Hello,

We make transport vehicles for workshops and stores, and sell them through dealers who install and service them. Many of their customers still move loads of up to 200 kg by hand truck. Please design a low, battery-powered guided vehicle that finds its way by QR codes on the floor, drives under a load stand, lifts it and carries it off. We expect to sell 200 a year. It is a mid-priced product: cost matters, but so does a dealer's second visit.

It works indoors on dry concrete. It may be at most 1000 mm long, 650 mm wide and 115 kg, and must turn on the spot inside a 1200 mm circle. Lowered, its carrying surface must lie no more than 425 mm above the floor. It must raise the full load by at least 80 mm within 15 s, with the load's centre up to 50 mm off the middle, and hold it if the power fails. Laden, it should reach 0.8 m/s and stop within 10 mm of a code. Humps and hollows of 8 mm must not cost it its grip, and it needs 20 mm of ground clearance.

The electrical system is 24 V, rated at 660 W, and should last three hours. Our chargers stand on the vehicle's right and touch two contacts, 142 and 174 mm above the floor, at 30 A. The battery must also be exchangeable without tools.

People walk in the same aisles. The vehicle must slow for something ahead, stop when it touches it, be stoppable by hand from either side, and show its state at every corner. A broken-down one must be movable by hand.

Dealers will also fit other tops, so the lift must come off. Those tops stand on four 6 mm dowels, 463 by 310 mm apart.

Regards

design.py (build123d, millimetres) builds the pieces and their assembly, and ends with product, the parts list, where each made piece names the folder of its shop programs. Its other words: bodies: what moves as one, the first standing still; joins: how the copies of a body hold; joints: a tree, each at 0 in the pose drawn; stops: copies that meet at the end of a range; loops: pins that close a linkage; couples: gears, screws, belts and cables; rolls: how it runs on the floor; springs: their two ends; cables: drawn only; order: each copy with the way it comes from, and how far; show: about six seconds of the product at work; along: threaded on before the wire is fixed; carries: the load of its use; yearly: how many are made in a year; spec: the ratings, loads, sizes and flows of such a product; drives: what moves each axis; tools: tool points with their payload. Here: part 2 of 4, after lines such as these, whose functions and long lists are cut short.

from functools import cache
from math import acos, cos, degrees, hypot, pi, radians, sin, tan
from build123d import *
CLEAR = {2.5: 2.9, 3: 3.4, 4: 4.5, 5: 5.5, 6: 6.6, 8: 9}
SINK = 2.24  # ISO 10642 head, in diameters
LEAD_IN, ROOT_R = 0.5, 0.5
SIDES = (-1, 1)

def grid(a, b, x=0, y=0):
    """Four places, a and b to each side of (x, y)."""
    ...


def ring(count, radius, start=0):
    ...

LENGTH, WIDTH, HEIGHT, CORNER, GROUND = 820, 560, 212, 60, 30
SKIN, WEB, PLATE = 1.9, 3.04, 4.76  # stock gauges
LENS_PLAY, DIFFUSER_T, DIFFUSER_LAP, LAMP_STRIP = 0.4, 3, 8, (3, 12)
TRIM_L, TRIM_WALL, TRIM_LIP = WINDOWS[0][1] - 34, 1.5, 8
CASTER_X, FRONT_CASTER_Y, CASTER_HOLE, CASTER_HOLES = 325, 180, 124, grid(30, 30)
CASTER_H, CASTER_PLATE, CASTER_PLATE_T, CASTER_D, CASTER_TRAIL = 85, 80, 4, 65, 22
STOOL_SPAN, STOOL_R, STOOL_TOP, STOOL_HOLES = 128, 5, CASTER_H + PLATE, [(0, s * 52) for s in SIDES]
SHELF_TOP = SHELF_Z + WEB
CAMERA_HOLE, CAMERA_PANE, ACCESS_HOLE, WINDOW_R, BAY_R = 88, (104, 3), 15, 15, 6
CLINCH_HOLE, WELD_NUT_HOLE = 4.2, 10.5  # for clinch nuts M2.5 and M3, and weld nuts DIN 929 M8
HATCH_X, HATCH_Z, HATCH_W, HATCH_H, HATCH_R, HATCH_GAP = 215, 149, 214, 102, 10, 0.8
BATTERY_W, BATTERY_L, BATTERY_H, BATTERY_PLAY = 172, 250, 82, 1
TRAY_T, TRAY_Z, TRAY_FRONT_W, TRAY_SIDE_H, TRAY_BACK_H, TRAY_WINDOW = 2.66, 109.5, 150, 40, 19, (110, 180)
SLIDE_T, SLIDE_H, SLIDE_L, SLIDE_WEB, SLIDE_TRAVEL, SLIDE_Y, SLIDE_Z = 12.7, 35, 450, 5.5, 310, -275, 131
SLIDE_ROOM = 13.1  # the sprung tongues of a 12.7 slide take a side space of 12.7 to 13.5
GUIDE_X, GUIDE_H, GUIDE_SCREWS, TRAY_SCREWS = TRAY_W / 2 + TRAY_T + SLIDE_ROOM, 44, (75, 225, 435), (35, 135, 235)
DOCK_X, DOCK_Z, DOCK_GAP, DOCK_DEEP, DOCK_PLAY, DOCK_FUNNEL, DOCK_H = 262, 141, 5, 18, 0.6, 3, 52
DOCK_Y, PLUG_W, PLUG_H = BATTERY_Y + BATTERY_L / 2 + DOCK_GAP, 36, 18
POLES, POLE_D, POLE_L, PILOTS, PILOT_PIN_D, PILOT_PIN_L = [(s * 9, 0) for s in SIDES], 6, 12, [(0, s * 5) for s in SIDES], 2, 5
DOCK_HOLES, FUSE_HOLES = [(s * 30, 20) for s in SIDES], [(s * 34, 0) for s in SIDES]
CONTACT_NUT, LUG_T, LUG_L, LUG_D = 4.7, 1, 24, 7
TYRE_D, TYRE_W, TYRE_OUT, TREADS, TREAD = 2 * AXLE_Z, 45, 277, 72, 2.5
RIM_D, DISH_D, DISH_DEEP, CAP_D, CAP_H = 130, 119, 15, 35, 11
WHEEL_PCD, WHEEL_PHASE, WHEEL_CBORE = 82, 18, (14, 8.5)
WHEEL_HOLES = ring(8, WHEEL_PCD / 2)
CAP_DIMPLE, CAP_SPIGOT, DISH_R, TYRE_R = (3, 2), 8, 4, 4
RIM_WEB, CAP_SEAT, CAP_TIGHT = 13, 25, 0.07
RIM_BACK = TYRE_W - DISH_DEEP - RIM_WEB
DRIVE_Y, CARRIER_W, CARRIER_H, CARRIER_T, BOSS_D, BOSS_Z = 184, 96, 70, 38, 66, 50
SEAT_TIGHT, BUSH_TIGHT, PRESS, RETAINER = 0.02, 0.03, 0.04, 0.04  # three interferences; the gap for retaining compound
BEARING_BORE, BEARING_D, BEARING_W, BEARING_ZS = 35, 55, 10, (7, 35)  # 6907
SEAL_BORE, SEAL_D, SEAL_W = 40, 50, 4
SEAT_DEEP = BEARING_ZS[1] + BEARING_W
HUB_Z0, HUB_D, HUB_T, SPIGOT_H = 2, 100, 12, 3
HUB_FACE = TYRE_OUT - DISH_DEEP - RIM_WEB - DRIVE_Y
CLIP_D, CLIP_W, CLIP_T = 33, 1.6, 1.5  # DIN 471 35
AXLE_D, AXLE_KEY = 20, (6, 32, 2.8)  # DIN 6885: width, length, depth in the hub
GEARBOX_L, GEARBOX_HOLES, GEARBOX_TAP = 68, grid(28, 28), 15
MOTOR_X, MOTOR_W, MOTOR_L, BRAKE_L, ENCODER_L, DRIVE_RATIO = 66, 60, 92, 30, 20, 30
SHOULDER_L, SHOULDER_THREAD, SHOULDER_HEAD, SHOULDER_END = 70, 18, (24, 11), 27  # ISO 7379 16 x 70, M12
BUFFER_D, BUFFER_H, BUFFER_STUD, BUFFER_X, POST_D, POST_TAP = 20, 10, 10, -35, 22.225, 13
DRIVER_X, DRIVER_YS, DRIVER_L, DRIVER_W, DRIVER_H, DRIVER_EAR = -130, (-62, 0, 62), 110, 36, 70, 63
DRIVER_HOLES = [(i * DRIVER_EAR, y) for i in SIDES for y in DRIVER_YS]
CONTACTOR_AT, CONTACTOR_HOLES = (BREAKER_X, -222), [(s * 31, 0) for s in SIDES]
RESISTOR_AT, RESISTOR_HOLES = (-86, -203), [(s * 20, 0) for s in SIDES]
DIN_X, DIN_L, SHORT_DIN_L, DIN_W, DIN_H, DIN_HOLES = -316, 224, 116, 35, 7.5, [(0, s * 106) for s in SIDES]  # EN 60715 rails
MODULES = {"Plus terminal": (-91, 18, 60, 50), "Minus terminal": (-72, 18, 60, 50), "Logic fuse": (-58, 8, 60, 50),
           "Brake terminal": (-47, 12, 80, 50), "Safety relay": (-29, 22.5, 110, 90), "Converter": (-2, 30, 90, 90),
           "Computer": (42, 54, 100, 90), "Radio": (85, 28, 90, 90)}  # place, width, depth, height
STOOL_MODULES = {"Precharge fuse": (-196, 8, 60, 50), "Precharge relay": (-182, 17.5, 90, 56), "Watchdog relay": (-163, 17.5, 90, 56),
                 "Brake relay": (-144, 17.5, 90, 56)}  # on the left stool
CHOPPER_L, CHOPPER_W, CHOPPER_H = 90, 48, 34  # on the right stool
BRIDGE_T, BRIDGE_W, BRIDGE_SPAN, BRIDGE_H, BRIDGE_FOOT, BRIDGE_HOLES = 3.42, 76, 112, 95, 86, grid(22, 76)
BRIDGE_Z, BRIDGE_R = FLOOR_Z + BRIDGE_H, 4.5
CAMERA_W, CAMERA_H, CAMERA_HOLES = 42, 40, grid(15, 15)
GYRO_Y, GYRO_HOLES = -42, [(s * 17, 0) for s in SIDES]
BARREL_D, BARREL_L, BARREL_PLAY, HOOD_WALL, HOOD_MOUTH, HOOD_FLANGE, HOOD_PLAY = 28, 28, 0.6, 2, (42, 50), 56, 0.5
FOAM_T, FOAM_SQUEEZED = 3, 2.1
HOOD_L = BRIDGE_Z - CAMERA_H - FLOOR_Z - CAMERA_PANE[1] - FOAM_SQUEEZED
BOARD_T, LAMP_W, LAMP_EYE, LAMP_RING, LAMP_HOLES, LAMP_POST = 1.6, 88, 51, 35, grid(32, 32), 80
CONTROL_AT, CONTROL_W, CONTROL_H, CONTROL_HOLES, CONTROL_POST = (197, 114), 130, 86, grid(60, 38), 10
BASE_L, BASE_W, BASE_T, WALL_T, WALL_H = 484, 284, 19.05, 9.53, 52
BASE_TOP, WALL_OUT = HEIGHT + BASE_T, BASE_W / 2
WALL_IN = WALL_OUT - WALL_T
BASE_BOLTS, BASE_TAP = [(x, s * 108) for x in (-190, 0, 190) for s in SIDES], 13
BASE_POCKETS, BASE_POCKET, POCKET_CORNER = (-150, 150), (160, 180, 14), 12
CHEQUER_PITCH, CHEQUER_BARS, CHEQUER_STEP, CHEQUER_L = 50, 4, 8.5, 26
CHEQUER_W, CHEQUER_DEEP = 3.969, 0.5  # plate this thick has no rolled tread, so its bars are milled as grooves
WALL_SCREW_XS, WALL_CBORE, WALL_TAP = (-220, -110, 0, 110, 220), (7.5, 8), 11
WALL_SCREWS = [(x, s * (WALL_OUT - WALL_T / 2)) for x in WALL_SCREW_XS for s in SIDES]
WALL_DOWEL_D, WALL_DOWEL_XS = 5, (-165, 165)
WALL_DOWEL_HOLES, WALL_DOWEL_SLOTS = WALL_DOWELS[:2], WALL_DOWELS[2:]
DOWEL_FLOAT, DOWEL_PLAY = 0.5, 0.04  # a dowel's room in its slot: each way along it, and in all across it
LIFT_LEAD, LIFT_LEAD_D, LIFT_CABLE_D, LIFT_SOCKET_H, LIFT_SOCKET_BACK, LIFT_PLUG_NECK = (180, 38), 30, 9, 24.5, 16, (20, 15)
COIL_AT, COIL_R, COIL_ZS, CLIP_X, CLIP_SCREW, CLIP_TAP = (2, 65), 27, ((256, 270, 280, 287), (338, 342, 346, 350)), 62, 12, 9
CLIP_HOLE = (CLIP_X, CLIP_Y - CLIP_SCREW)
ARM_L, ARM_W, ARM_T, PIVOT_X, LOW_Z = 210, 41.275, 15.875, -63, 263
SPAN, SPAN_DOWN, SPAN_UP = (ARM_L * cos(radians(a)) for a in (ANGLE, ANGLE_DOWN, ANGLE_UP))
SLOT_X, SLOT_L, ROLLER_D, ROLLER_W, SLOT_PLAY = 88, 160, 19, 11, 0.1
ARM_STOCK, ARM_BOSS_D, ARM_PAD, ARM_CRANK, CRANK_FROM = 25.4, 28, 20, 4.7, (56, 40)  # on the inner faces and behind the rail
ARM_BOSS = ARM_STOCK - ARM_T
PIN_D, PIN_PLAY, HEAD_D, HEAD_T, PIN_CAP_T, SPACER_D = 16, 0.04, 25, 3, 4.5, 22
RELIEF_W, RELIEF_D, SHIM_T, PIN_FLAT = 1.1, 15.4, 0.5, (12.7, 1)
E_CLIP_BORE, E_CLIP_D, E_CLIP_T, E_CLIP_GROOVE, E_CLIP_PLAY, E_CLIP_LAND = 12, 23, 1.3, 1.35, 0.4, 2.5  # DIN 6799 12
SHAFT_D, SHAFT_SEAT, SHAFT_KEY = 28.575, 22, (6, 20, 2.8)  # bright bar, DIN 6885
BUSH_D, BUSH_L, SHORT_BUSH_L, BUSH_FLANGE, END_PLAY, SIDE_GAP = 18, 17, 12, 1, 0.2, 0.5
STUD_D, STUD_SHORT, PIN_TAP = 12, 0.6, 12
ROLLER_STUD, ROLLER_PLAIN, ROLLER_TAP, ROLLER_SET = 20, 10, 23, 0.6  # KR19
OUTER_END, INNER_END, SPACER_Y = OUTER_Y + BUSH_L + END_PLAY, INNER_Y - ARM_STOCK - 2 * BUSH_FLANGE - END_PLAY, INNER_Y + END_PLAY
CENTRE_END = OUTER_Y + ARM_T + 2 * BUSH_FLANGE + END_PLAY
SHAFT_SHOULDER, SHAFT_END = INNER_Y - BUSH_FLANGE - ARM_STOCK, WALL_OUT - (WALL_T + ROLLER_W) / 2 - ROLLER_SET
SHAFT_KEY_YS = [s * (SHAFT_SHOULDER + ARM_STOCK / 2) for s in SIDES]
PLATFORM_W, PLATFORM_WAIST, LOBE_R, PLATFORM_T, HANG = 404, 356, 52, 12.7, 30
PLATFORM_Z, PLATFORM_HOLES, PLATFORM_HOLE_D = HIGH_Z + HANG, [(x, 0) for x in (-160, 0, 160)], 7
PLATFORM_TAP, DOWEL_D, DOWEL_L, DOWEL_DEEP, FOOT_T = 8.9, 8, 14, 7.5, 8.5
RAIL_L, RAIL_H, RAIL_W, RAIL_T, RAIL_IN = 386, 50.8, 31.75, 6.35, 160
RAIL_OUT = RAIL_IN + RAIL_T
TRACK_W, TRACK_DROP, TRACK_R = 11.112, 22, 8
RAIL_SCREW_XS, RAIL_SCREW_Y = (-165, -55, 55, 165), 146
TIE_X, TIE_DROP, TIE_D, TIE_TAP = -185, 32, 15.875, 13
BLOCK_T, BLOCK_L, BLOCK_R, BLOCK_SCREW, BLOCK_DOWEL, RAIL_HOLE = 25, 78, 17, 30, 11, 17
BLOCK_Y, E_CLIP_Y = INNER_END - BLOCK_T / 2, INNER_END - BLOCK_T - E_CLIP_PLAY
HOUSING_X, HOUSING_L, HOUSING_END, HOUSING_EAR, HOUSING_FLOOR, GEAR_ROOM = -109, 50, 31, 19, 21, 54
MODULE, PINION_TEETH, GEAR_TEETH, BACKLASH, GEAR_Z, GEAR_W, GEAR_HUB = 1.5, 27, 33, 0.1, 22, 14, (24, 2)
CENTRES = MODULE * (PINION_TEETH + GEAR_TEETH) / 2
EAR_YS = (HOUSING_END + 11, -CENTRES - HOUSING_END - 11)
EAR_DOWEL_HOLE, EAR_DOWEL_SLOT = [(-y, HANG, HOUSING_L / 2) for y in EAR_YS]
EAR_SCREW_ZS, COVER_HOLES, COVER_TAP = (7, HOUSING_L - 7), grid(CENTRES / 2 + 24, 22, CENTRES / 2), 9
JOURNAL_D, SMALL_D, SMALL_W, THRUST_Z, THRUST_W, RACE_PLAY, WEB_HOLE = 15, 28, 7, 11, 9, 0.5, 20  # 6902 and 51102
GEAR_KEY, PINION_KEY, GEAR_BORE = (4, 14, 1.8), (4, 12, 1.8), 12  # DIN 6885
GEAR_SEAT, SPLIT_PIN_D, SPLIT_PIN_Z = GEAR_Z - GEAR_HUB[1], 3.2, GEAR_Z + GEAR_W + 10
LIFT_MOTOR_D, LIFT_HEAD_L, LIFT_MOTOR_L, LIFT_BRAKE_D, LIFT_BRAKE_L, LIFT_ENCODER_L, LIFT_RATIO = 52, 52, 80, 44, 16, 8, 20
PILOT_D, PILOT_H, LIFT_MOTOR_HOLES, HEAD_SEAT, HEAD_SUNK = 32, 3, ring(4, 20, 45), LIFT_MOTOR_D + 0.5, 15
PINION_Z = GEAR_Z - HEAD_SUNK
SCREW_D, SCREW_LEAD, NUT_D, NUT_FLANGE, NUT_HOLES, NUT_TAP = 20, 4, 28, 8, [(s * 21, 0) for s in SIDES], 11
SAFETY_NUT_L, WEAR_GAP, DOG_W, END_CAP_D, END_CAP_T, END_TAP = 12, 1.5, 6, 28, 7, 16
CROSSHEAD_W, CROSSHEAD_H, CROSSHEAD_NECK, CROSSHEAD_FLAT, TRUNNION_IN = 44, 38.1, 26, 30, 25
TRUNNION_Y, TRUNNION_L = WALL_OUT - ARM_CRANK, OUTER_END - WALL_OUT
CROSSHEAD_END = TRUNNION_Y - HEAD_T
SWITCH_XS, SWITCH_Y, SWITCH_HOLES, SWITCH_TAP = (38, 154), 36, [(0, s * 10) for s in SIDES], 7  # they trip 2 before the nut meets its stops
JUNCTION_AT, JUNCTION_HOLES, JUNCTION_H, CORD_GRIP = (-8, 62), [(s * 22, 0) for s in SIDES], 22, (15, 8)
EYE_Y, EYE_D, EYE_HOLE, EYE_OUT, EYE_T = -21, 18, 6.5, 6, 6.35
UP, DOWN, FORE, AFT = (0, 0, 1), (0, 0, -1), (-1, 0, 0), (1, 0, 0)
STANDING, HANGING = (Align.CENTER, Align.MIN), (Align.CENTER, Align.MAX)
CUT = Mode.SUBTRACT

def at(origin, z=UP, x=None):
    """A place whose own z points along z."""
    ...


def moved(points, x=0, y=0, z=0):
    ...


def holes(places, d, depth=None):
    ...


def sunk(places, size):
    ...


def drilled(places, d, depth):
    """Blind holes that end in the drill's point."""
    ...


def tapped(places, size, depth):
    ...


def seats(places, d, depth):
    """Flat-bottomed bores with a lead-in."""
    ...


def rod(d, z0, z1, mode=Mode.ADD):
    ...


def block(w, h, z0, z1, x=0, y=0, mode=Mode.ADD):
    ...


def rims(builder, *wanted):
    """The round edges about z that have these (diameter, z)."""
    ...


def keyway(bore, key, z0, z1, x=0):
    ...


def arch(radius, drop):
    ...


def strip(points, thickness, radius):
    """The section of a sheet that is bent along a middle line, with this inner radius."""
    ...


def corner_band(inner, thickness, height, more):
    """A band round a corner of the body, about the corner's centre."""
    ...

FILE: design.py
@cache
def make_hub():
    """The bearings carry the wheel; the gearbox's keyed shaft only turns it."""
    journal, spigot = BEARING_BORE + 0.01, SEAL_BORE - 0.04
    with BuildPart() as p:
        rod(journal, HUB_Z0, SEAT_DEEP)
        rod(SEAL_BORE, SEAT_DEEP, HUB_FACE - HUB_T)
        rod(HUB_D, HUB_FACE - HUB_T, HUB_FACE)
        rod(spigot, HUB_FACE, HUB_FACE + SPIGOT_H)
        chamfer(rims(p, (journal, HUB_Z0), (SEAL_BORE, SEAT_DEEP), (HUB_D, HUB_FACE - HUB_T), (HUB_D, HUB_FACE), (spigot, HUB_FACE + SPIGOT_H)), LEAD_IN)
        with BuildSketch(Plane.XY.offset(BEARING_ZS[0])):
            Circle(BEARING_D / 2)
            Circle(CLIP_D / 2, mode=CUT)
        extrude(amount=-CLIP_W, mode=CUT)
        seats([at((0, 0, HUB_Z0), DOWN)], AXLE_D, HUB_FACE + SPIGOT_H)
        keyway(AXLE_D, AXLE_KEY, HUB_Z0, HUB_FACE + SPIGOT_H)
        holes(WHEEL_HOLES, 8)
    return p.part


def spacer(outside, bore, length):
    with BuildPart() as p:
        rod(outside, 0, length)
        rod(bore, 0, length, CUT)
        chamfer(rims(p, (outside, 0), (outside, length), (bore, 0), (bore, length)), 0.3)
    return p.part


@cache
def make_bearing_spacer():
    return spacer(BEARING_D - 0.1, SEAL_D, BEARING_ZS[1] - BEARING_ZS[0] - BEARING_W)


@cache
def make_hub_spacer():
    """Lies between the inner rings, so that the hub is pressed in against them and not through the balls."""
    return spacer(SEAL_BORE, BEARING_BORE + 0.2, BEARING_ZS[1] - BEARING_ZS[0] - BEARING_W)


@cache
def make_rim():
    face = TYRE_W - DISH_DEEP
    with BuildPart() as p:
        rod(RIM_D, 0, TYRE_W)
        rod(DISH_D, face, TYRE_W, CUT)
        rod(DISH_D, 0, RIM_BACK, CUT)
        fillet(rims(p, (DISH_D, face), (DISH_D, RIM_BACK)), DISH_R)
        chamfer(rims(p, (DISH_D, TYRE_W), (DISH_D, 0)), 1.5)
        seats([at((0, 0, RIM_BACK), DOWN)], SEAL_BORE, SPIGOT_H + 1)
        seats([(0, 0, face)], CAP_SEAT, RIM_WEB)
        with Locations(*moved(WHEEL_HOLES, z=face)):
            CounterBoreHole(CLEAR[8] / 2, WHEEL_CBORE[0] / 2, WHEEL_CBORE[1])
    return p.part


@cache
def make_hub_cap():
    with BuildPart() as p:
        rod(CAP_D, 0, CAP_H)
        rod(CAP_SEAT + CAP_TIGHT, -CAP_SPIGOT, 0)
        fillet(rims(p, (CAP_D, CAP_H)), 1.5)
        chamfer(rims(p, (CAP_SEAT + CAP_TIGHT, -CAP_SPIGOT)), LEAD_IN)
        drilled([(0, 0, CAP_H)], *CAP_DIMPLE)
    return p.part


@cache
def make_tyre():
    with BuildPart() as p:
        rod(TYRE_D, 0, TYRE_W)
        fillet(rims(p, (TYRE_D, 0), (TYRE_D, TYRE_W)), TYRE_R)
        rod(RIM_D, 0, TYRE_W, CUT)
        with BuildSketch():
            with PolarLocations(TYRE_D / 2, TREADS, 180 / TREADS):
                Rectangle(2 * TREAD, TREAD)
        extrude(amount=TYRE_W, mode=CUT)
    return p.part


# ---------------------------------------------------------------- Electrics


def make_camera_bridge():
    y, z = (BRIDGE_SPAN + BRIDGE_T) / 2, BRIDGE_T / 2
    line = [(-BRIDGE_FOOT, z), (-y, z), (-y, BRIDGE_H + z), (y, BRIDGE_H + z), (y, z), (BRIDGE_FOOT, z)]
    with BuildPart() as p:
        extrude(Plane.YZ * strip(line, BRIDGE_T, BRIDGE_R), BRIDGE_W / 2, both=True)
        holes(BRIDGE_HOLES, CLEAR[4] + 0.5)
        holes(CAMERA_HOLES, CLEAR[3])
        holes([*LAMP_HOLES, *moved(GYRO_HOLES, 0, GYRO_Y)], 3)
    return p.part


def make_camera_pane():
    with BuildPart() as p:
        rod(CAMERA_PANE[0], 0, CAMERA_PANE[1])
    return p.part


def make_lens_hood():
    """Black; it reaches from the camera down to the pane, so the lens sees neither the LEDs nor their mirror images."""
    bore, (mouth, rim) = (BARREL_D + BARREL_PLAY) / 2, HOOD_MOUTH
    flange = LAMP_POST - CAMERA_H - HOOD_PLAY
    with BuildPart() as p:
        with BuildSketch(Plane.XZ):
            Polygon((bore, 0), (bore + HOOD_WALL, 0), (bore + HOOD_WALL, BARREL_L - HOOD_WALL), (HOOD_FLANGE / 2, flange - HOOD_WALL), (HOOD_FLANGE / 2, flange),
                    (rim / 2, flange), (rim / 2, HOOD_L), (mouth / 2, HOOD_L), (mouth / 2, flange), (bore, BARREL_L), align=None)
        revolve(axis=Axis.Z)
        chamfer(rims(p, (2 * bore, 0)), LEAD_IN)
    return p.part


def make_hood_seal():
    """The pane squeezes it, and it holds the hood up against the camera."""
    with BuildPart() as p:
        rod(HOOD_MOUTH[1], 0, FOAM_T)
        rod(HOOD_MOUTH[0], 0, FOAM_T, CUT)
    return p.part


def make_driver_plate():
    with BuildPart() as p:
        with BuildSketch():
            RectangleRounded(2 * DRIVER_EAR + 22, 2 * DRIVER_YS[-1] + 2 * DRIVER_W, 6)
        extrude(amount=PLATE)
        holes(DRIVER_HOLES, CLEAR[4])
    return p.part


def make_control_board():
    with BuildPart() as p:
        block(CONTROL_W, CONTROL_H, 0, BOARD_T)
        holes(CONTROL_HOLES, 3.2)
    return p.part


def make_lamp_board():
    with BuildPart() as p:
        block(LAMP_W, LAMP_W, 0, BOARD_T)
        holes([(0, 0)], LAMP_EYE)
        holes(LAMP_HOLES, 3.2)
    return p.part


# ---------------------------------------------------------------- Scissor lift


def chequer(way):
    """Middles of the tread's bars that lie at 45 degrees this way round; they keep off the edges, the walls, the socket and the clip."""
    groups = [(CHEQUER_PITCH * (i + (way < 0) / 2), CHEQUER_PITCH * (j + (way > 0) / 2)) for i in range(-5, 5) for j in range(-3, 3)]
    steps = [(k - (CHEQUER_BARS - 1) / 2) * CHEQUER_STEP * cos(pi / 4) for k in range(CHEQUER_BARS)]
    bars = [(x - way * step, y + step) for x, y in groups for step in steps]
    return [(x, y) for x, y in bars if abs(x) < (BASE_L - CHEQUER_L) / 2 and abs(y) < WALL_IN - CHEQUER_L * 0.4
            and all(hypot(x - a, y - b) > LIFT_LEAD_D for a, b in (LIFT_LEAD, CLIP_HOLE))]


def dowel_slot(mouth, d, way=UP):
    """For the second dowel of a pair. It lies along x, toward the first, so that their distance may stray. Its width is held to +-0.02."""
    with BuildSketch(at(mouth, way)) as s:
        SlotOverall(d + 2 * DOWEL_FLOAT, d + DOWEL_PLAY)
    return s.sketch


def make_lift_base():
    """Each wall is placed by a round hole in front, and set straight by a slot at the rear; its foot covers both."""
    with BuildPart() as p:
        block(BASE_L, BASE_W, 0, BASE_T)
        with BuildSketch():
            with Locations(*[(x, 0) for x in BASE_POCKETS]):
                RectangleRounded(*BASE_POCKET[:2], POCKET_CORNER)
        extrude(amount=BASE_POCKET[2], mode=CUT)
        tapped([at((x, y, 0), DOWN) for x, y in BASE_BOLTS], 8, BASE_TAP)
        with Locations(*[at((x, y, 0), DOWN) for x, y in WALL_SCREWS]):
            CounterBoreHole(CLEAR[4] / 2, WALL_CBORE[0] / 2, WALL_CBORE[1])
        holes(WALL_DOWEL_HOLES, WALL_DOWEL_D)
        for mouth in moved(WALL_DOWEL_SLOTS, z=BASE_T):
            extrude(dowel_slot(mouth, WALL_DOWEL_D), -(DOWEL_DEEP + 1), mode=CUT)
        holes([LIFT_LEAD], LIFT_LEAD_D)
        tapped([(*CLIP_HOLE, BASE_T)], 4, CLIP_TAP)
        with BuildSketch(Plane.XY.offset(BASE_T)):
            for way in SIDES:
                with Locations(*chequer(way)):
                    SlotOverall(CHEQUER_L, CHEQUER_W, rotation=way * 45)
        extrude(amount=-CHEQUER_DEEP, mode=CUT)
    return p.part


def track(y):
    with BuildSketch() as s:
        with Locations((SLOT_X, y)):
            SlotOverall(SLOT_L, ROLLER_D + SLOT_PLAY)
    return s.sketch


@cache
def make_tray_wall():
    with BuildPart() as p:
        block(BASE_L, WALL_H, 0, WALL_T, 0, WALL_H / 2)
        extrude(track(LOW_Z - BASE_TOP), WALL_T, mode=CUT)
        seats([at((PIVOT_X, LOW_Z - BASE_TOP, z), way) for z, way in ((WALL_T, UP), (0, DOWN))], STUD_D, WALL_T)
        tapped([at((x, 0, WALL_T / 2), (0, -1, 0)) for x in WALL_SCREW_XS], 4, WALL_TAP)
        drilled([at((x, 0, WALL_T / 2), (0, -1, 0)) for x in WALL_DOWEL_XS], WALL_DOWEL_D - SEAT_TIGHT, DOWEL_DEEP + 1)
    return p.part


def arm_eyes():
    return [(k * ARM_L / 2, 0) for k in (-1, 0, 1)]


def arm_outline():
    with BuildSketch() as s:
        SlotCenterToCenter(ARM_L, ARM_W)
    return s.sketch


def arm_part(x0, x1):
    """What lies of the outline between two places along it."""
    with BuildSketch() as s:
        add(arm_outline())
        with Locations(((x0 + x1) / 2, 0)):
            Rectangle(x1 - x0, 2 * ARM_W, mode=Mode.INTERSECT)
    return s.sketch


@cache
def make_arm():
    """The outer arm; z points inward. Its boss reaches over the tray's wall to the inner arm, and its head is set in beside the roller."""
    low, centre, high = arm_eyes()
    with BuildPart() as p:
        extrude(arm_outline(), -ARM_T)
        rod(ARM_BOSS_D, 0, ARM_BOSS)
        extrude(arm_part(high[0] - CRANK_FROM[0], ARM_L), ARM_CRANK)
        extrude(Plane.XY.offset(-ARM_T) * arm_part(high[0] - CRANK_FROM[1], ARM_L), ARM_CRANK, mode=CUT)
        seats([(*low, 0), (*high, ARM_CRANK)], BUSH_D, ARM_T)
        seats([(*centre, ARM_BOSS), at((*centre, -ARM_T), DOWN)], BUSH_D, ARM_STOCK)
    return p.part


@cache
def make_inner_arm():
    """Its eyes are thickened inward, along z. The lower one is pressed and keyed on the roller shaft, so both arms share a load that lies aside."""
    low, *bushed = arm_eyes()
    with BuildPart() as p:
        extrude(arm_outline(), ARM_STOCK)
        for side in SIDES:
            block(ARM_L / 2 - 2 * ARM_PAD, ARM_W, ARM_T, ARM_STOCK, side * ARM_L / 4, mode=CUT)
        seats([*on_points(bushed, z=ARM_STOCK), *on_points(bushed, way=DOWN)], BUSH_D, ARM_STOCK)
        seats([(*low, ARM_STOCK)], SHAFT_SEAT, ARM_STOCK)
        keyway(SHAFT_SEAT, SHAFT_KEY, 0, ARM_STOCK, low[0])
    return p.part


def make_left_rail():
    """An angle whose heel lies on the x axis: the leg hangs down, the flange points inward. The upper pin passes it freely.
    It is milled from plate. Over the slot the leg is left thicker, so that the roller bears with its whole width."""
    with BuildPart() as p:
        block(RAIL_L, RAIL_T, -RAIL_H, 0, 0, RAIL_T / 2)
        block(RAIL_L, RAIL_W, -RAIL_T, 0, 0, RAIL_W / 2)
        with BuildSketch(Plane.XZ) as band:
            Polygon((-RAIL_L / 2, 0), (-RAIL_L / 2, -RAIL_T), (0, -RAIL_T), (0, -TRACK_DROP), (RAIL_L / 2, -TRACK_DROP), (RAIL_L / 2, 0), align=None)
            fillet([v for v in band.vertices() if abs(v.X) + abs(v.Y + RAIL_T) < 0.01], TRACK_R)
        extrude(amount=-TRACK_W)
        extrude(Plane.XZ * track(-HANG), TRACK_W, both=True, mode=CUT)
        holes([at((PIVOT_X, 0, -HANG), (0, -1, 0))], RAIL_HOLE)
        holes([at((TIE_X, 0, -TIE_DROP), (0, -1, 0))], CLEAR[6])
        sunk([at((x, RAIL_OUT - RAIL_SCREW_Y, -RAIL_T), DOWN) for x in RAIL_SCREW_XS], 5)
    return p.part


def make_right_rail():
    return mirror(make_left_rail(), Plane.XZ)


def platform_outline():
    lobe, waist = PLATFORM_W / 2 - LOBE_R, PLATFORM_WAIST / 2
    hollow = ((waist - lobe) ** 2 + lobe ** 2 - LOBE_R ** 2) / (2 * (LOBE_R + lobe - waist))
    touch = Vector(lobe, lobe) + Vector(waist + hollow - lobe, -lobe).normalized() * LOBE_R
    tip = lobe + LOBE_R * cos(pi / 4)
    with BuildSketch() as s:
        with BuildLine():
            for turn in range(0, 360, 90):
                a, b, c, d, e = (Vector(v).rotate(Axis.Z, turn) for v in ((touch.X, -touch.Y), (waist, 0), touch, (tip, tip), (touch.Y, touch.X)))
                ThreePointArc(a, b, c)
                ThreePointArc(c, d, e)
        make_face()
    return s.sketch


def rail_screws():
    return [(x, side * RAIL_SCREW_Y) for side in SIDES for x in RAIL_SCREW_XS]


def foot_screws():
    return [*grid(BLOCK_SCREW, BLOCK_Y, PIVOT_X), *[(HOUSING_X - z, y) for y in EAR_YS for z in EAR_SCREW_ZS]]


def dowels():
    return [*grid(BLOCK_DOWEL, BLOCK_Y, PIVOT_X), *[(HOUSING_X - HOUSING_L / 2, y) for y in EAR_YS]]


def switch_screws():
    return [(x + a, SWITCH_Y + b) for x in SWITCH_XS for a, b in SWITCH_HOLES] + [(JUNCTION_AT[0] + a, JUNCTION_AT[1] + b) for a, b in JUNCTION_HOLES]


def make_platform():
    under = lambda points: [at((x, y, 0), DOWN) for x, y in points]
    with BuildPart() as p:
        extrude(platform_outline(), PLATFORM_T, dir=UP)
        holes(PLATFORM_HOLES, PLATFORM_HOLE_D)
        tapped(under(rail_screws() + foot_screws()), 5, PLATFORM_TAP)
        tapped(under(switch_screws()), 3, SWITCH_TAP)
        drilled(under(dowels()), DOWEL_D - SEAT_TIGHT, DOWEL_DEEP + 1)
    return p.part


def make_tie_rod():
    with BuildPart() as p:
        rod(TIE_D, -RAIL_IN, RAIL_IN)
        chamfer(rims(p, (TIE_D, -RAIL_IN), (TIE_D, RAIL_IN)), LEAD_IN)
        tapped([at((0, 0, side * RAIL_IN), (0, 0, side)) for side in SIDES], 6, TIE_TAP)
    return p.part


def journal(length, stock):
    """A head under z = 0 and a hardened, ground shank, with a relief for the wheel between them. Stock is what grinding takes off each side."""
    d = PIN_D - PIN_PLAY + 2 * stock
    with BuildPart() as p:
        rod(HEAD_D, -HEAD_T, 0)
        rod(RELIEF_D, 0, RELIEF_W)
        rod(d, RELIEF_W, length)
        chamfer(rims(p, (HEAD_D, -HEAD_T)), LEAD_IN)
        chamfer(rims(p, (d, length)), LEAD_IN + stock)
    return p.part


@cache
def make_lower_pin(stock=0):
    shoulder, end = OUTER_END - WALL_OUT, OUTER_END - WALL_IN - STUD_SHORT
    with BuildPart() as p:
        add(journal(shoulder, stock))
        rod(STUD_D - PIN_PLAY, 0, end)
        chamfer(rims(p, (STUD_D - PIN_PLAY, end)), LEAD_IN)
        fillet(rims(p, (STUD_D - PIN_PLAY, shoulder)), ROOT_R)
        tapped([(0, 0, end)], 5, PIN_TAP)
    return p.part


@cache
def make_centre_pin(stock=0):
    with BuildPart() as p:
        add(journal(CENTRE_END - INNER_END, stock))
        tapped([(0, 0, CENTRE_END - INNER_END)], 5, PIN_TAP)
    return p.part


@cache
def make_upper_pin(stock=0):
    """A clip behind the pivot block keeps it in; the set screw on its flat keeps it from turning."""
    groove, (flat, deep) = RAIL_OUT - E_CLIP_Y, PIN_FLAT
    with BuildPart() as p:
        add(journal(groove + E_CLIP_GROOVE + E_CLIP_LAND, stock))
        rod(HEAD_D, groove, groove + E_CLIP_GROOVE, CUT)
        rod(E_CLIP_BORE, groove, groove + E_CLIP_GROOVE)
        with Locations(((PIN_D - PIN_PLAY) / 2 - deep, 0, RAIL_OUT - BLOCK_Y)):
            Box(PIN_D, PIN_D, flat, align=(Align.MIN, Align.CENTER, Align.CENTER), mode=CUT)
    return p.part


@cache
def make_pin_cap():
    with BuildPart() as p:
        rod(HEAD_D, 0, PIN_CAP_T)
        chamfer(rims(p, (HEAD_D, PIN_CAP_T)), LEAD_IN)
        sunk([(0, 0, PIN_CAP_T)], 5)
    return p.part


def make_end_cap():
    """Stops the nuts at the bottom of the stroke."""
    with BuildPart() as p:
        rod(END_CAP_D, 0, END_CAP_T)
        chamfer(rims(p, (END_CAP_D, END_CAP_T)), LEAD_IN)
        sunk([(0, 0, END_CAP_T)], 8)
    return p.part


@cache
def make_upper_spacer():
    return spacer(SPACER_D, PIN_D + 0.1, RAIL_IN - SIDE_GAP - SPACER_Y)

def make_roller_shaft():
    """Its ends set the rollers in the middle of the tray's walls."""
    seat = SHAFT_SEAT + PRESS
    with BuildPart() as p:
        rod(SHAFT_D, -SHAFT_SHOULDER, SHAFT_SHOULDER)
        rod(seat, -SHAFT_END, SHAFT_END)
        chamfer(rims(p, *[(d, side * z) for side in SIDES for d, z in ((SHAFT_D, SHAFT_SHOULDER), (seat, SHAFT_END))]), LEAD_IN)
        tapped([at((0, 0, side * SHAFT_END), (0, 0, side)) for side in SIDES], 8, ROLLER_TAP)
        for z in SHAFT_KEY_YS:
            add(Pos(0, 0, z) * key_solid(SHAFT_SEAT, SHAFT_KEY), mode=CUT)
    return p.part


@cache
def make_trunnion(stock=0):
    """Pressed into the crosshead up to its collar."""
    with BuildPart() as p:
        add(journal(TRUNNION_L, stock))
        rod(PIN_D + PRESS, -TRUNNION_IN - HEAD_T, -HEAD_T)
        chamfer(rims(p, (PIN_D + PRESS, -TRUNNION_IN - HEAD_T)), LEAD_IN)
        fillet(rims(p, (PIN_D + PRESS, -HEAD_T)), ROOT_R)
        tapped([(0, 0, TRUNNION_L)], 8, ROLLER_TAP)
    return p.part


def crosshead_outline():
    with BuildSketch() as s:
        half = [(-CROSSHEAD_END, CROSSHEAD_NECK / 2), (-CROSSHEAD_FLAT, CROSSHEAD_W / 2), (CROSSHEAD_FLAT, CROSSHEAD_W / 2),
                (CROSSHEAD_END, CROSSHEAD_NECK / 2)]
        Polygon(*[(x, -y) for x, y in half], *half[::-1], align=None)
    return s.sketch


def make_crosshead():
    """Carries the lead screw's nut between the outer arms."""
    with BuildPart() as p:
        extrude(Plane.XZ * crosshead_outline(), CROSSHEAD_H / 2, both=True)
        seats([(0, 0, CROSSHEAD_W / 2)], NUT_D, CROSSHEAD_W)
        tapped(moved(NUT_HOLES, z=CROSSHEAD_W / 2), 5, NUT_TAP)
        ends = [at((side * CROSSHEAD_END, 0, 0), (side, 0, 0)) for side in SIDES]
        drilled(ends, PIN_D, TRUNNION_IN + 1)
        seats(ends, PIN_D, TRUNNION_IN)
    return p.part


def pivot_block_outline():
    with BuildSketch() as s:
        with Locations((0, HANG)):
            Rectangle(BLOCK_L, FOOT_T, align=HANGING)
        Rectangle(2 * BLOCK_R, HANG, align=STANDING)
        Circle(BLOCK_R)
        fillet([v for v in s.vertices() if abs(v.Y - HANG + FOOT_T) < 0.01 and abs(v.X) < BLOCK_R + 1], 6)
    return s.sketch


@cache
def make_pivot_block():
    """Holds the upper pin alone; two dowels set it square."""
    with BuildPart() as p:
        extrude(pivot_block_outline(), BLOCK_T / 2, both=True)
        seats([(0, 0, BLOCK_T / 2)], PIN_D, BLOCK_T)
        holes([at((side * BLOCK_SCREW, HANG, 0), (0, 1, 0)) for side in SIDES], CLEAR[5])
        drilled([at((side * BLOCK_DOWEL, HANG, 0), (0, 1, 0)) for side in SIDES], DOWEL_D, DOWEL_DEEP + 1)
        holes([at((0, -BLOCK_R, 0), (0, -1, 0))], 5, BLOCK_R)
    return p.part


def housing_outline(ears=True):
    with BuildSketch() as s:
        with Locations((CENTRES / 2, 0)):
            Rectangle(CENTRES + 2 * HOUSING_END, 2 * HANG - (0 if ears else 1))
        fillet(s.vertices().group_by(Axis.Y)[0] if ears else s.vertices(), 6)
        if ears:
            with Locations((CENTRES / 2, HANG)):
                Rectangle(CENTRES + 2 * (HOUSING_END + HOUSING_EAR), FOOT_T, align=HANGING)
            fillet([v for v in s.vertices() if abs(v.Y - HANG + FOOT_T) < 0.01 and abs(v.X - CENTRES / 2) < CENTRES / 2 + HOUSING_END + 1], 6)
    return s.sketch


def gear_room():
    with BuildSketch() as s:
        with Locations((CENTRES / 2, 0)):
            SlotCenterToCenter(CENTRES, GEAR_ROOM)
    return s.sketch


def make_gear_housing():
    """Takes the lead screw's pull on its thrust bearing and passes it through two dowels to the platform.
    The one beside the screw sits in a round hole, the far one in a slot that lies across the pull.
    The gearhead is sunk into it, so that the pinion's 525 N act only 14 from its face."""
    with BuildPart() as p:
        extrude(housing_outline(), HOUSING_L)
        extrude(Plane.XY.offset(HOUSING_FLOOR) * gear_room(), HOUSING_L, mode=CUT)
        seats([at((0, 0, 0), DOWN)], SMALL_D - SEAT_TIGHT, SMALL_W)
        seats([at((CENTRES, 0, 0), DOWN)], HEAD_SEAT, HEAD_SUNK)
        seats([at((CENTRES, 0, HEAD_SUNK), DOWN)], PILOT_D, PILOT_H + 0.2)
        seats([(0, 0, HOUSING_FLOOR)], SMALL_D + RACE_PLAY, HOUSING_FLOOR - THRUST_Z)
        holes([(0, 0), (CENTRES, 0)], WEB_HOLE)
        sunk(moved(LIFT_MOTOR_HOLES, CENTRES, 0, HOUSING_FLOOR), 5)
        tapped(moved(COVER_HOLES, z=HOUSING_L), 4, COVER_TAP)
        holes([at((-y, HANG, z), (0, 1, 0)) for y in EAR_YS for z in EAR_SCREW_ZS], CLEAR[5])
        holes([at(EAR_DOWEL_HOLE, (0, 1, 0))], DOWEL_D)
        extrude(dowel_slot(EAR_DOWEL_SLOT, DOWEL_D, (0, 1, 0)), -FOOT_T, mode=CUT)
    return p.part


def make_gear_cover():
    with BuildPart() as p:
        extrude(housing_outline(False), WEB)
        holes(COVER_HOLES, CLEAR[4])
    return p.part


def make_tail_eye():
    """The open eye on the actuator's tail; the drive hangs by it while it is fitted. Its thrust goes through the housing's dowels."""
    with BuildPart() as p:
        with BuildSketch():
            add(arch(EYE_D / 2, EYE_OUT))
            Circle(EYE_HOLE / 2, mode=CUT)
        extrude(amount=EYE_T)
    return p.part


def teeth(count):
    """An involute outline, 20 degrees, with a tooth on the x axis."""
    pitch = MODULE * count / 2
    base, root, tip = pitch * cos(radians(20)), pitch - 1.25 * MODULE, pitch + MODULE
    involute = lambda r: tan(acos(base / max(r, base))) - acos(base / max(r, base))
    half = lambda r: (pi * MODULE / 2 - BACKLASH) / (2 * pitch) + involute(pitch) - involute(r)
    spot = lambda r, a: (r * cos(a), r * sin(a))
    with BuildSketch() as s:
        with BuildLine():
            for k in range(count):
                a, step = 2 * pi * k / count, 2 * pi / count
                for way in SIDES:
                    Line(spot(root, a + way * half(base)), spot(base, a + way * half(base)))
                    Spline(*[spot(r, a + way * half(r)) for r in (base + (tip - base) * f for f in (0, 0.15, 0.4, 0.7, 1))])
                ThreePointArc(spot(tip, a - half(tip)), spot(tip, a), spot(tip, a + half(tip)))
                ThreePointArc(spot(root, a + half(base)), spot(root, a + step / 2), spot(root, a + step - half(base)))
        make_face()
    return s.sketch


def make_screw_gear(bore=GEAR_BORE):
    """The castle nut clamps it on the screw's shoulder; its hub bears on the thrust bearing."""
    with BuildPart() as p:
        extrude(teeth(GEAR_TEETH), GEAR_W, dir=UP)
        rod(GEAR_HUB[0], -GEAR_HUB[1], 0)
        fillet(rims(p, (GEAR_HUB[0], 0)), ROOT_R)
        seats([at((0, 0, -GEAR_HUB[1]), DOWN)], bore, GEAR_W + GEAR_HUB[1])
        keyway(GEAR_BORE, GEAR_KEY, -GEAR_HUB[1], GEAR_W)
    return p.part


def make_pinion(bore=GEAR_BORE):
    with BuildPart() as p:
        extrude(teeth(PINION_TEETH), GEAR_W, dir=UP)
        seats([at((0, 0, 0), DOWN)], bore, GEAR_W)
        keyway(GEAR_BORE, PINION_KEY, 0, GEAR_W)
    return p.part


# ---------------------------------------------------------------- Standard parts


def screw_body(size, length, head, key, top):
    """A shank under a head that is revolved from (r, z) points; the socket is sunk from top."""
    tip = min(0.12 * size, 0.6)
    with BuildPart() as p:
        with BuildSketch(Plane.XZ):
            Polygon((0, -length), (size / 2 - tip, -length), (size / 2, tip - length), *head, (0, top), align=None)
        revolve(axis=Axis.Z)
        with BuildSketch(Plane.XY.offset(top)):
            RegularPolygon(key / 2, 6, major_radius=False)
        extrude(amount=-0.4 * size, mode=CUT)
    return p.part


@cache
def make_cap_screw(size, length):  # ISO 4762
    r, key = {3: (2.75, 2.5), 4: (3.5, 3), 5: (4.25, 4), 6: (5, 5), 8: (6.5, 6)}[size]
    return screw_body(size, length, [(size / 2, 0), (r, 0), (r, 0.9 * size), (0.9 * r, size)], key, size)


@cache
def make_button_screw(size, length):  # ISO 7380
    r, key = {2.5: (2.35, 1.5), 3: (2.85, 2), 4: (3.8, 2.5), 5: (4.75, 3), 6: (5.25, 4), 8: (7, 5)}[size]
    h = 0.55 * size
    return screw_body(size, length, [(size / 2, 0), (r, 0), (r, 0.15 * h), (0.9 * r, 0.42 * h), (0.7 * r, 0.76 * h), (0.45 * r, h)], key, h)


@cache
def make_sunk_screw(size, length):  # ISO 10642
    return screw_body(size, length, [(size / 2, (1 - SINK) * size / 2), (SINK * size / 2, 0)], {3: 2, 4: 2.5, 5: 3, 8: 5}[size], 0)


@cache
def make_set_screw(size, length):  # ISO 4026
    return screw_body(size, length, [(size / 2, 0)], size / 2, 0)


@cache
def make_shoulder_screw():  # ISO 7379
    r, (head, high) = (PIN_D - PIN_PLAY) / 2, SHOULDER_HEAD
    steps = [(6, -SHOULDER_L), (r, -SHOULDER_L), (r, 0), (head / 2, 0), (head / 2, high - 1), (head / 2 - 1, high)]
    return screw_body(12, SHOULDER_L + SHOULDER_THREAD, steps, 8, high)


@cache
def make_nut(size, flats, height):
    with BuildPart() as p:
        with BuildSketch():
            RegularPolygon(flats / 2, 6, major_radius=False)
            Circle(size / 2, mode=CUT)
        extrude(amount=height)
    return p.part


@cache
def make_nyloc(size, flats, hexagon, height):
    with BuildPart() as p:
        add(make_nut(size, flats, hexagon))
        rod(0.92 * flats, hexagon, height)
        rod(size, 0, height, CUT)
    return p.part


def make_castle_nut():  # DIN 979 M12
    with BuildPart() as p:
        add(make_nut(12, 19, 8))
        rod(17, 8, 13)
        rod(12, 0, 13, CUT)
        with PolarLocations(0, 3):
            block(20, 3.5, 8, 13, mode=CUT)
    return p.part


def make_split_pin():  # ISO 1234
    """Along z, with its legs spread."""
    with BuildPart() as p:
        rod(SPLIT_PIN_D - 0.3, -9.5, 10)
        with Locations(at((0, 0, 11.5), (0, 1, 0))):
            rod(5.8, -1, 1)
            rod(2.9, -1, 1, CUT)
        with BuildSketch(Plane.XZ):
            Polygon((0, -10.5), (2.2, -14), (3.2, -13.2), (1.3, -9), (-1.3, -9), (-3.2, -13.2), (-2.2, -14), align=None)
        extrude(amount=0.6, both=True)
    return p.part


@cache
def make_weld_nut():  # DIN 929 M8
    with BuildPart() as p:
        add(make_nut(8, 14, 6.5))
        rod(WELD_NUT_HOLE - 0.1, -0.9, 0)
        rod(8, -0.9, 0, CUT)
    return p.part


@cache
def make_clinch_nut(size):
    with BuildPart() as p:
        rod(6.3, 0, 1.5)
        rod(CLINCH_HOLE, -0.9, 0)
        rod(size, -0.9, 1.5, CUT)
    return p.part


@cache
def make_ring_terminal():
    with BuildPart() as p:
        rod(10, 0, LUG_T)
        block(LUG_D, LUG_L / 2, 0, LUG_T, 0, LUG_L / 4)
        with Locations(at((0, LUG_L, LUG_D / 2), (0, -1, 0))):
            rod(LUG_D, 0, LUG_L - 10)
        holes([(0, 0)], 5.3)
    return p.part


@cache
def make_edge_trim():
    with BuildPart() as p:
        block(WEB + 2 * TRIM_WALL, TRIM_L, -TRIM_WALL, TRIM_LIP)
        block(WEB - 0.2, TRIM_L, 0, TRIM_LIP, mode=CUT)
    return p.part


@cache
def make_tube(outside, bore, length):
    """Washers, seals and inner bearing rings."""
    with BuildPart() as p:
        rod(outside, 0, length)
        rod(bore, 0, length, CUT)
    return p.part


@cache
def make_outer_ring(outside, inner_ring, shoulder, width):
    with BuildPart() as p:
        add(make_tube(outside, shoulder, width))
        rod(shoulder, 0.3, width - 0.3)
        rod(inner_ring + 0.04, 0, width, CUT)
    return p.part


@cache
def make_dowel(d):  # ISO 2338
    with BuildPart() as p:
        rod(d, 0, DOWEL_L)
        chamfer(p.edges().filter_by(GeomType.CIRCLE), d / 10)
    return p.part


def key_solid(shaft, key):
    """A DIN 6885 A key in a shaft along z, about its own middle, on the +x side."""
    with BuildPart() as p:
        with BuildSketch(Plane.YZ.offset(shaft / 2 + key[2] - 0.3)):
            SlotOverall(key[1], key[0], rotation=90)
        extrude(amount=-key[0])
    return p.part


@cache
def make_circlip():  # DIN 471
    with BuildPart() as p:
        add(make_tube(40.5, CLIP_D, CLIP_T))
        block(10, 3, 0, CLIP_T, CLIP_D / 2, mode=CUT)
    return p.part


@cache
def make_e_clip():  # DIN 6799
    """Open toward +x."""
    with BuildPart() as p:
        add(make_tube(E_CLIP_D, E_CLIP_BORE, E_CLIP_T))
        block(E_CLIP_D, 0.85 * E_CLIP_BORE, 0, E_CLIP_T, E_CLIP_D / 2, mode=CUT)
    return p.part


@cache
def make_bush(length=BUSH_L):
    """Its flange lies on z = 0."""
    with BuildPart() as p:
        rod(24, 0, BUSH_FLANGE)
        rod(BUSH_D + BUSH_TIGHT, BUSH_FLANGE - length, 0)
        rod(PIN_D, BUSH_FLANGE - length, BUSH_FLANGE, CUT)
    return p.part


@cache
def make_roller_stud():  # KR19
    with BuildPart() as p:
        rod(8, -ROLLER_STUD, 0)
        rod(15, 0, ROLLER_W + 2 * ROLLER_SET)
        with BuildSketch(Plane.XY.offset(ROLLER_W + 2 * ROLLER_SET)):
            RegularPolygon(2, 6, major_radius=False)
        extrude(amount=-4, mode=CUT)
    return p.part


@cache
def make_post(length):
    with BuildPart() as p:
        with BuildSketch():
            RegularPolygon(2.75, 6, major_radius=False)
        extrude(amount=length)
        rod(3, -5, 0)
        rod(3, length - 7, length, CUT)
    return p.part


@cache
def make_buffer():
    with BuildPart() as p:
        rod(BUFFER_D, 0, BUFFER_H)
        rod(6, -BUFFER_STUD, 0)
    return p.part


def make_cord_clip():
    """A P-clip round a cord along x; its screw lies toward -y."""
    r = LIFT_CABLE_D / 2 + 1.5
    with BuildPart() as p:
        block(12, CLIP_SCREW + 6, 0, 1.5, 0, -CLIP_SCREW / 2 - 3)
        with Locations(at((0, 0, r), AFT)):
            rod(2 * r, -6, 6)
            rod(LIFT_CABLE_D, -6, 6, CUT)
        holes([(0, -CLIP_SCREW)], CLEAR[4])
    return p.part


def make_grommet(hole, length, bore):
    with BuildPart() as p:
        rod(hole + 0.2, -length, 0)
        rod(hole + 5, 0, 2)
        rod(bore, -length, 2, CUT)
    return p.part


# ---------------------------------------------------------------- Bought units


@cache
def make_caster_plate():
    with BuildPart() as p:
        with BuildSketch():
            RectangleRounded(CASTER_PLATE, CASTER_PLATE, 8)
        extrude(amount=-CASTER_PLATE_T)
        rod(40, -12, 0)
        holes(CASTER_HOLES, CLEAR[6])
    return p.part


@cache
def make_caster_fork():
    axle = CASTER_D / 2 - CASTER_H
    with BuildPart() as p:
        rod(52, -17, -5)
        rod(40.06, -12.03, -5, CUT)
        with BuildSketch(Plane.XZ):
            Polygon((-22, -16), (CASTER_TRAIL - 10, axle - 8), (CASTER_TRAIL + 10, axle - 8), (24, -16), align=None)
        extrude(amount=5, both=True)
        with Locations(at((CASTER_TRAIL, 0, axle), (0, 1, 0))):
            rod(12, -23, 23)
            rod(16, -24.5, -23)
            rod(16, 23, 24.5)
    return p.part


@cache
def make_caster_wheel():
    with BuildPart() as p:
        rod(CASTER_D, 5.05, 22.95)
        fillet(p.edges().filter_by(GeomType.CIRCLE), 3)
        rod(12.06, 0, 23, CUT)
    return p.part


MOTOR_FACE = at((-MOTOR_X, 0, -GEARBOX_L / 2), FORE, (0, 1, 0))


@cache
def make_drive_gearbox():
    with BuildPart() as p:
        block(CARRIER_H, CARRIER_H, -GEARBOX_L, 0)
        fillet(p.edges().filter_by(Axis.Z), 5)
        rod(BEARING_D - 0.04, 0, BEARING_ZS[0])
        rod(SEAL_D, 0, BEARING_ZS[0], CUT)
        with Locations(MOTOR_FACE):
            block(MOTOR_W, MOTOR_W, -10, 0)
            rod(54, CARRIER_H / 2 - MOTOR_X, 0)
            rod(24.06, -MOTOR_X, 0, CUT)
        rod(SEAL_D, 6 - GEARBOX_L, -6, CUT)
        rod(25.06, -6, 0, CUT)
        holes(GEARBOX_HOLES, CLEAR[6])
    return p.part


@cache
def make_drive_output():
    with BuildPart() as p:
        rod(SEAL_D - 0.06, 6.05 - GEARBOX_L, -6.05)
        rod(25, -7, 0)
        rod(AXLE_D - 0.02, 0, AXLE_KEY[1] + 10)
        chamfer(rims(p, (AXLE_D - 0.02, AXLE_KEY[1] + 10)), LEAD_IN)
        add(Pos(0, 0, AXLE_KEY[1] / 2 + 6) * key_solid(AXLE_D, AXLE_KEY), mode=CUT)
    return p.part


def motor_block(z0, z1, bore):
    with BuildPart() as p:
        block(MOTOR_W, MOTOR_W, z0, z1)
        chamfer(p.edges().filter_by(Axis.Z), 8)
        rod(bore, z0, z1, CUT)
    return p.part


@cache
def make_drive_stator():
    with BuildPart() as p:
        add(motor_block(0, MOTOR_L, 14.06))
        block(MOTOR_W, MOTOR_W, 0, 8)
        rod(14.06, 0, 8, CUT)
        rod(33, 12, MOTOR_L - 12, CUT)
        with Locations(*moved(ring(4, 35, 45), z=8)):
            rod(8, 0, 5)
    return p.part


@cache
def make_drive_brake():
    return motor_block(MOTOR_L, MOTOR_L + BRAKE_L, 14.06)


@cache
def make_drive_encoder():
    with BuildPart() as p:
        rod(54, MOTOR_L + BRAKE_L, MOTOR_L + BRAKE_L + ENCODER_L)
        fillet(p.edges().sort_by(Axis.Z)[-1], 4)
        rod(14.06, MOTOR_L + BRAKE_L, MOTOR_L + BRAKE_L + 12, CUT)
    return p.part


@cache
def make_drive_rotor():
    with BuildPart() as p:
        rod(24, SEAL_D / 2 + 0.5 - MOTOR_X, -0.05)
        rod(14, -1, MOTOR_L + BRAKE_L + 10)
        rod(32, 12.05, MOTOR_L - 12.05)
    return p.part


def make_lift_gearhead():
    with BuildPart() as p:
        rod(LIFT_MOTOR_D, -LIFT_HEAD_L, 0)
        rod(PILOT_D - 0.03, 0, PILOT_H)
        rod(15.06, -14, PILOT_H, CUT)
        rod(40.06, -LIFT_HEAD_L, -14, CUT)
        holes(LIFT_MOTOR_HOLES, 5, 11)
    return p.part


def make_lift_output():
    with BuildPart() as p:
        rod(40, -34, -14.05)
        rod(15, -15, PINION_Z)
        rod(GEAR_BORE - 0.02, PINION_Z, PINION_Z + GEAR_W - 0.3)
        holes([(0, 0, PINION_Z + GEAR_W - 0.3)], 5, 12)
        add(Pos(0, 0, PINION_Z + GEAR_W / 2) * key_solid(GEAR_BORE, PINION_KEY), mode=CUT)
    return p.part


def make_lift_stator():
    with BuildPart() as p:
        rod(LIFT_MOTOR_D, -LIFT_MOTOR_L, 0)
        rod(8.06, -LIFT_MOTOR_L, 0, CUT)
        rod(27, 10 - LIFT_MOTOR_L, -10, CUT)
    return p.part


def make_lift_rotor():
    with BuildPart() as p:
        rod(8, -LIFT_MOTOR_L - LIFT_BRAKE_L - 5, 1)
        rod(26, 10.05 - LIFT_MOTOR_L, -10.05)
        rod(14, 1, LIFT_HEAD_L - 34.5)
    return p.part


def make_lift_brake():
    with BuildPart() as p:
        rod(LIFT_BRAKE_D, -LIFT_BRAKE_L, 0)
        rod(8.06, -LIFT_BRAKE_L, 0, CUT)
    return p.part


def make_lift_encoder():
    with BuildPart() as p:
        rod(LIFT_BRAKE_D, -LIFT_ENCODER_L, 0)
        rod(8.06, -6, 0, CUT)
    return p.part


SCREW_TAIL = HOUSING_X - (PIVOT_X + SPAN_DOWN + CROSSHEAD_W / 2 + NUT_FLANGE + WEAR_GAP + SAFETY_NUT_L)
SCREW_COLLAR = HOUSING_X - (PIVOT_X + SPAN_UP - CROSSHEAD_W / 2)


def make_lead_screw():  # Tr20x4, its thread drawn plain
    """Its journal is 0.2 longer than the bearings on it, so the castle nut's 20 N m don't load their balls."""
    with BuildPart() as p:
        rod(SCREW_D, SCREW_TAIL, SCREW_COLLAR)
        rod(HEAD_D, SCREW_COLLAR, SCREW_COLLAR + 6)
        rod(19, SCREW_COLLAR, -END_PLAY)
        rod(JOURNAL_D - 0.01, -END_PLAY, GEAR_SEAT)
        rod(GEAR_BORE - 0.01, GEAR_SEAT, HOUSING_L - 1)
        holes([(0, 0, SCREW_TAIL)], 8, END_TAP)
        holes([at((0, 0, SPLIT_PIN_Z), AFT)], SPLIT_PIN_D)
        add(Pos(0, 0, (GEAR_SEAT + GEAR_Z + GEAR_W) / 2) * key_solid(GEAR_BORE, GEAR_KEY), mode=CUT)
    return p.part


def make_lead_nut():
    with BuildPart() as p:
        with BuildSketch():
            Circle(29)
            Rectangle(58, CROSSHEAD_H - 2, mode=Mode.INTERSECT)
        extrude(amount=NUT_FLANGE)
        rod(NUT_D - 0.04, -CROSSHEAD_W, 0)
        holes([(0, 0)], SCREW_D + 0.1)
        sunk(moved(NUT_HOLES, z=NUT_FLANGE), 5)
        block(DOG_W, NUT_D + 1, NUT_FLANGE - 2 * WEAR_GAP, NUT_FLANGE, mode=CUT)
    return p.part


def make_safety_nut():
    """Two dogs lead it along, unloaded. The gap shows the main nut's wear; if that strips, this one takes the load."""
    with BuildPart() as p:
        block(DOG_W, NUT_D - 1, -2 * WEAR_GAP, 0)
        rod(NUT_D, 0, SAFETY_NUT_L)
        holes([(0, 0)], SCREW_D + 0.1)
    return p.part


def footed(w, d, h, screws, size, foot=4):
    """A case that stands on a flange with a hole for each screw."""
    x, y = screws[-1]
    with BuildPart() as p:
        block(w, d, 0, h, 0, y)
        fillet(p.edges().filter_by(Axis.Z), 2)
        block(2 * x + 2.4 * size, min(d, 4 * size), 0, foot, 0, y)
        holes(screws, CLEAR[size])
    return p.part


@cache
def make_limit_switch():
    with BuildPart() as p:
        block(12, 30, 0, 8)
        with Locations(*moved(SWITCH_HOLES, z=8)):
            CounterBoreHole(CLEAR[3] / 2, 3, 3.5)
    return p.part


def make_junction():
    with BuildPart() as p:
        add(footed(34, 22, JUNCTION_H, JUNCTION_HOLES, 3, 4.5))
        rod(CORD_GRIP[0], JUNCTION_H, JUNCTION_H + CORD_GRIP[1])
    return p.part


def make_lift_socket():
    """Stands on the top frame and looks through deck and tray, which lift off over it."""
    with BuildPart() as p:
        add(panel_part(22, LIFT_SOCKET_BACK, 27, LIFT_SOCKET_H, 1))
        rod(23, LIFT_SOCKET_H, LIFT_SOCKET_H + 7)
    return p.part


def make_lift_plug():
    length, high = LIFT_PLUG_NECK
    with BuildPart() as p:
        rod(33, 0, 8)
        rod(24, 8, high + 8)
        fillet(rims(p, (24, high + 8)), 4)
        with Locations(at((0, 0, high), FORE)):
            rod(13, 0, length)
        rod(23, 0, 7, CUT)
    return p.part


@cache
def make_contactor():
    with BuildPart() as p:
        add(footed(48, 42, 48, CONTACTOR_HOLES, 4))
        with Locations(*[(side * 13, 12) for side in SIDES]):
            rod(10, 48, 56)
    return p.part


@cache
def make_fuse():
    return footed(56, 22, 24, FUSE_HOLES, 4)


def make_resistor():
    return footed(30, 16, 15, RESISTOR_HOLES, 4)


def make_chopper():
    return footed(CHOPPER_L, CHOPPER_W, CHOPPER_H, [(y, x) for x, y in STOOL_HOLES], 4)


def make_dock():
    w, h = PLUG_W + 2 * DOCK_PLAY, PLUG_H + 2 * DOCK_PLAY
    mouth = Plane((0, 0, DOCK_Z - SHELF_TOP), AFT, (0, 1, 0))
    with BuildPart() as p:
        add(footed(48, 40, DOCK_H, DOCK_HOLES, 4))
        with BuildSketch(mouth):
            Rectangle(w, h)
        extrude(amount=DOCK_DEEP + 1, mode=CUT)
        with BuildSketch(mouth):
            Rectangle(w + 2 * DOCK_FUNNEL, h + 2 * DOCK_FUNNEL)
        extrude(amount=2 * DOCK_FUNNEL, taper=27, mode=CUT)
    return p.part


@cache
def make_dock_contact(d, length):
    with BuildPart() as p:
        rod(d, -1, length)
        chamfer(rims(p, (d, length)), d / 6)
    return p.part


def make_battery():
    plug = at((DOCK_X - HATCH_X, BATTERY_L / 2 + DOCK_GAP + DOCK_DEEP, DOCK_Z - TRAY_Z - TRAY_T), (0, 1, 0))
    with BuildPart() as p:
        block(BATTERY_W, BATTERY_L, 0, BATTERY_H)
        fillet(p.edges(), 4)
        block(110, 80, BATTERY_H - 30, BATTERY_H, mode=CUT)  # a sunk handle
        block(110, 16, BATTERY_H - 8, BATTERY_H)
        with Locations(plug):
            block(PLUG_W, PLUG_H, -DOCK_GAP - DOCK_DEEP, 0)
            holes(POLES, POLE_D, POLE_L + 1)
            holes(PILOTS, PILOT_PIN_D, PILOT_PIN_L + 1)
    return p.part


def slide_runner(play, y0, y1):
    """The runner's T section, with its stop pin's way from y0 to y1."""
    with BuildPart() as p:
        for x0, x1, h in ((SLIDE_WEB, SLIDE_WEB + 4, SLIDE_H - 7), (SLIDE_WEB, SLIDE_T, SLIDE_H - 15)):
            block(x1 - x0 + 2 * play, SLIDE_L, -h / 2 - play, h / 2 + play, (x0 + x1) / 2, SLIDE_L / 2)
        block(4 + 2 * play, y1 - y0, 6 - play, 10 + play, SLIDE_WEB, (y0 + y1) / 2)
    return p.part


@cache
def make_slide_channel():
    with BuildPart() as p:
        block(SLIDE_T - 1.5, SLIDE_L, -SLIDE_H / 2, SLIDE_H / 2, (SLIDE_T - 1.5) / 2, SLIDE_L / 2)
        add(slide_runner(0.04, 10, SLIDE_TRAVEL + 20), mode=CUT)
        holes([at((0, y, 0), FORE) for y in GUIDE_SCREWS], 4, SLIDE_WEB)
    return p.part


@cache
def make_slide_runner():
    with BuildPart() as p:
        add(slide_runner(0, SLIDE_TRAVEL + 10, SLIDE_TRAVEL + 20))
        for y in TRAY_SCREWS:
            block(SLIDE_ROOM - SLIDE_T, 24, -6, 6, (SLIDE_ROOM + SLIDE_T) / 2, y)  # a sprung tongue
        holes([at((SLIDE_ROOM, y, 0), AFT) for y in TRAY_SCREWS], 3, 6.5)
    return p.part


@cache
def make_driver():
    with BuildPart() as p:
        add(footed(DRIVER_L, DRIVER_W, DRIVER_H, [(side * DRIVER_EAR, 0) for side in SIDES], 4))
        with Locations(*[(0, DRIVER_W / 2, z) for z in range(14, DRIVER_H - 4, 8)]):
            Box(DRIVER_L, 14, 4, mode=CUT)
    return p.part


def make_din_rail(length, screws):
    line = [(-DIN_W / 2, DIN_H - 0.5), (-13, DIN_H - 0.5), (-13, 0.5), (13, 0.5), (13, DIN_H - 0.5), (DIN_W / 2, DIN_H - 0.5)]
    with BuildPart() as p:
        extrude(Plane.XZ * strip(line, 1, 0.8), length / 2, both=True)
        holes(screws, CLEAR[4])
    return p.part


def make_module(name):
    """A unit whose foot clips under the lips of the rail."""
    _, width, depth, height = (MODULES | STOOL_MODULES)[name]
    with BuildPart() as p:
        block(depth, width, DIN_H - 4, DIN_H + height)
        chamfer(p.edges().filter_by(Axis.Y).group_by(Axis.Z)[-1], 6)
        block(DIN_W, width, DIN_H - 1, DIN_H, mode=CUT)
        block(DIN_W - 1.2, width, DIN_H - 4, DIN_H, mode=CUT)
        for side in SIDES:
            for x in (DIN_W / 2 + 2, DIN_W / 2 - 0.5):
                block(1, width, DIN_H - (4 if x > DIN_W / 2 else 0), DIN_H + 14, side * x, mode=CUT)
    return p.part


def make_camera():
    with BuildPart() as p:
        block(CAMERA_W, CAMERA_W, 0, CAMERA_H)
        rod(BARREL_D, CAMERA_H, CAMERA_H + BARREL_L)
        rod(BARREL_D - 6, CAMERA_H + BARREL_L - 2, CAMERA_H + BARREL_L, CUT)
        holes(CAMERA_HOLES, 3, 8)
    return p.part


def make_gyroscope():
    return footed(26, 20, 14, GYRO_HOLES, 3, 3)


@cache
def make_lamp_strip():
    return corner_band(CORNER - SKIN - DIFFUSER_T - LAMP_STRIP[0], *LAMP_STRIP, 0)
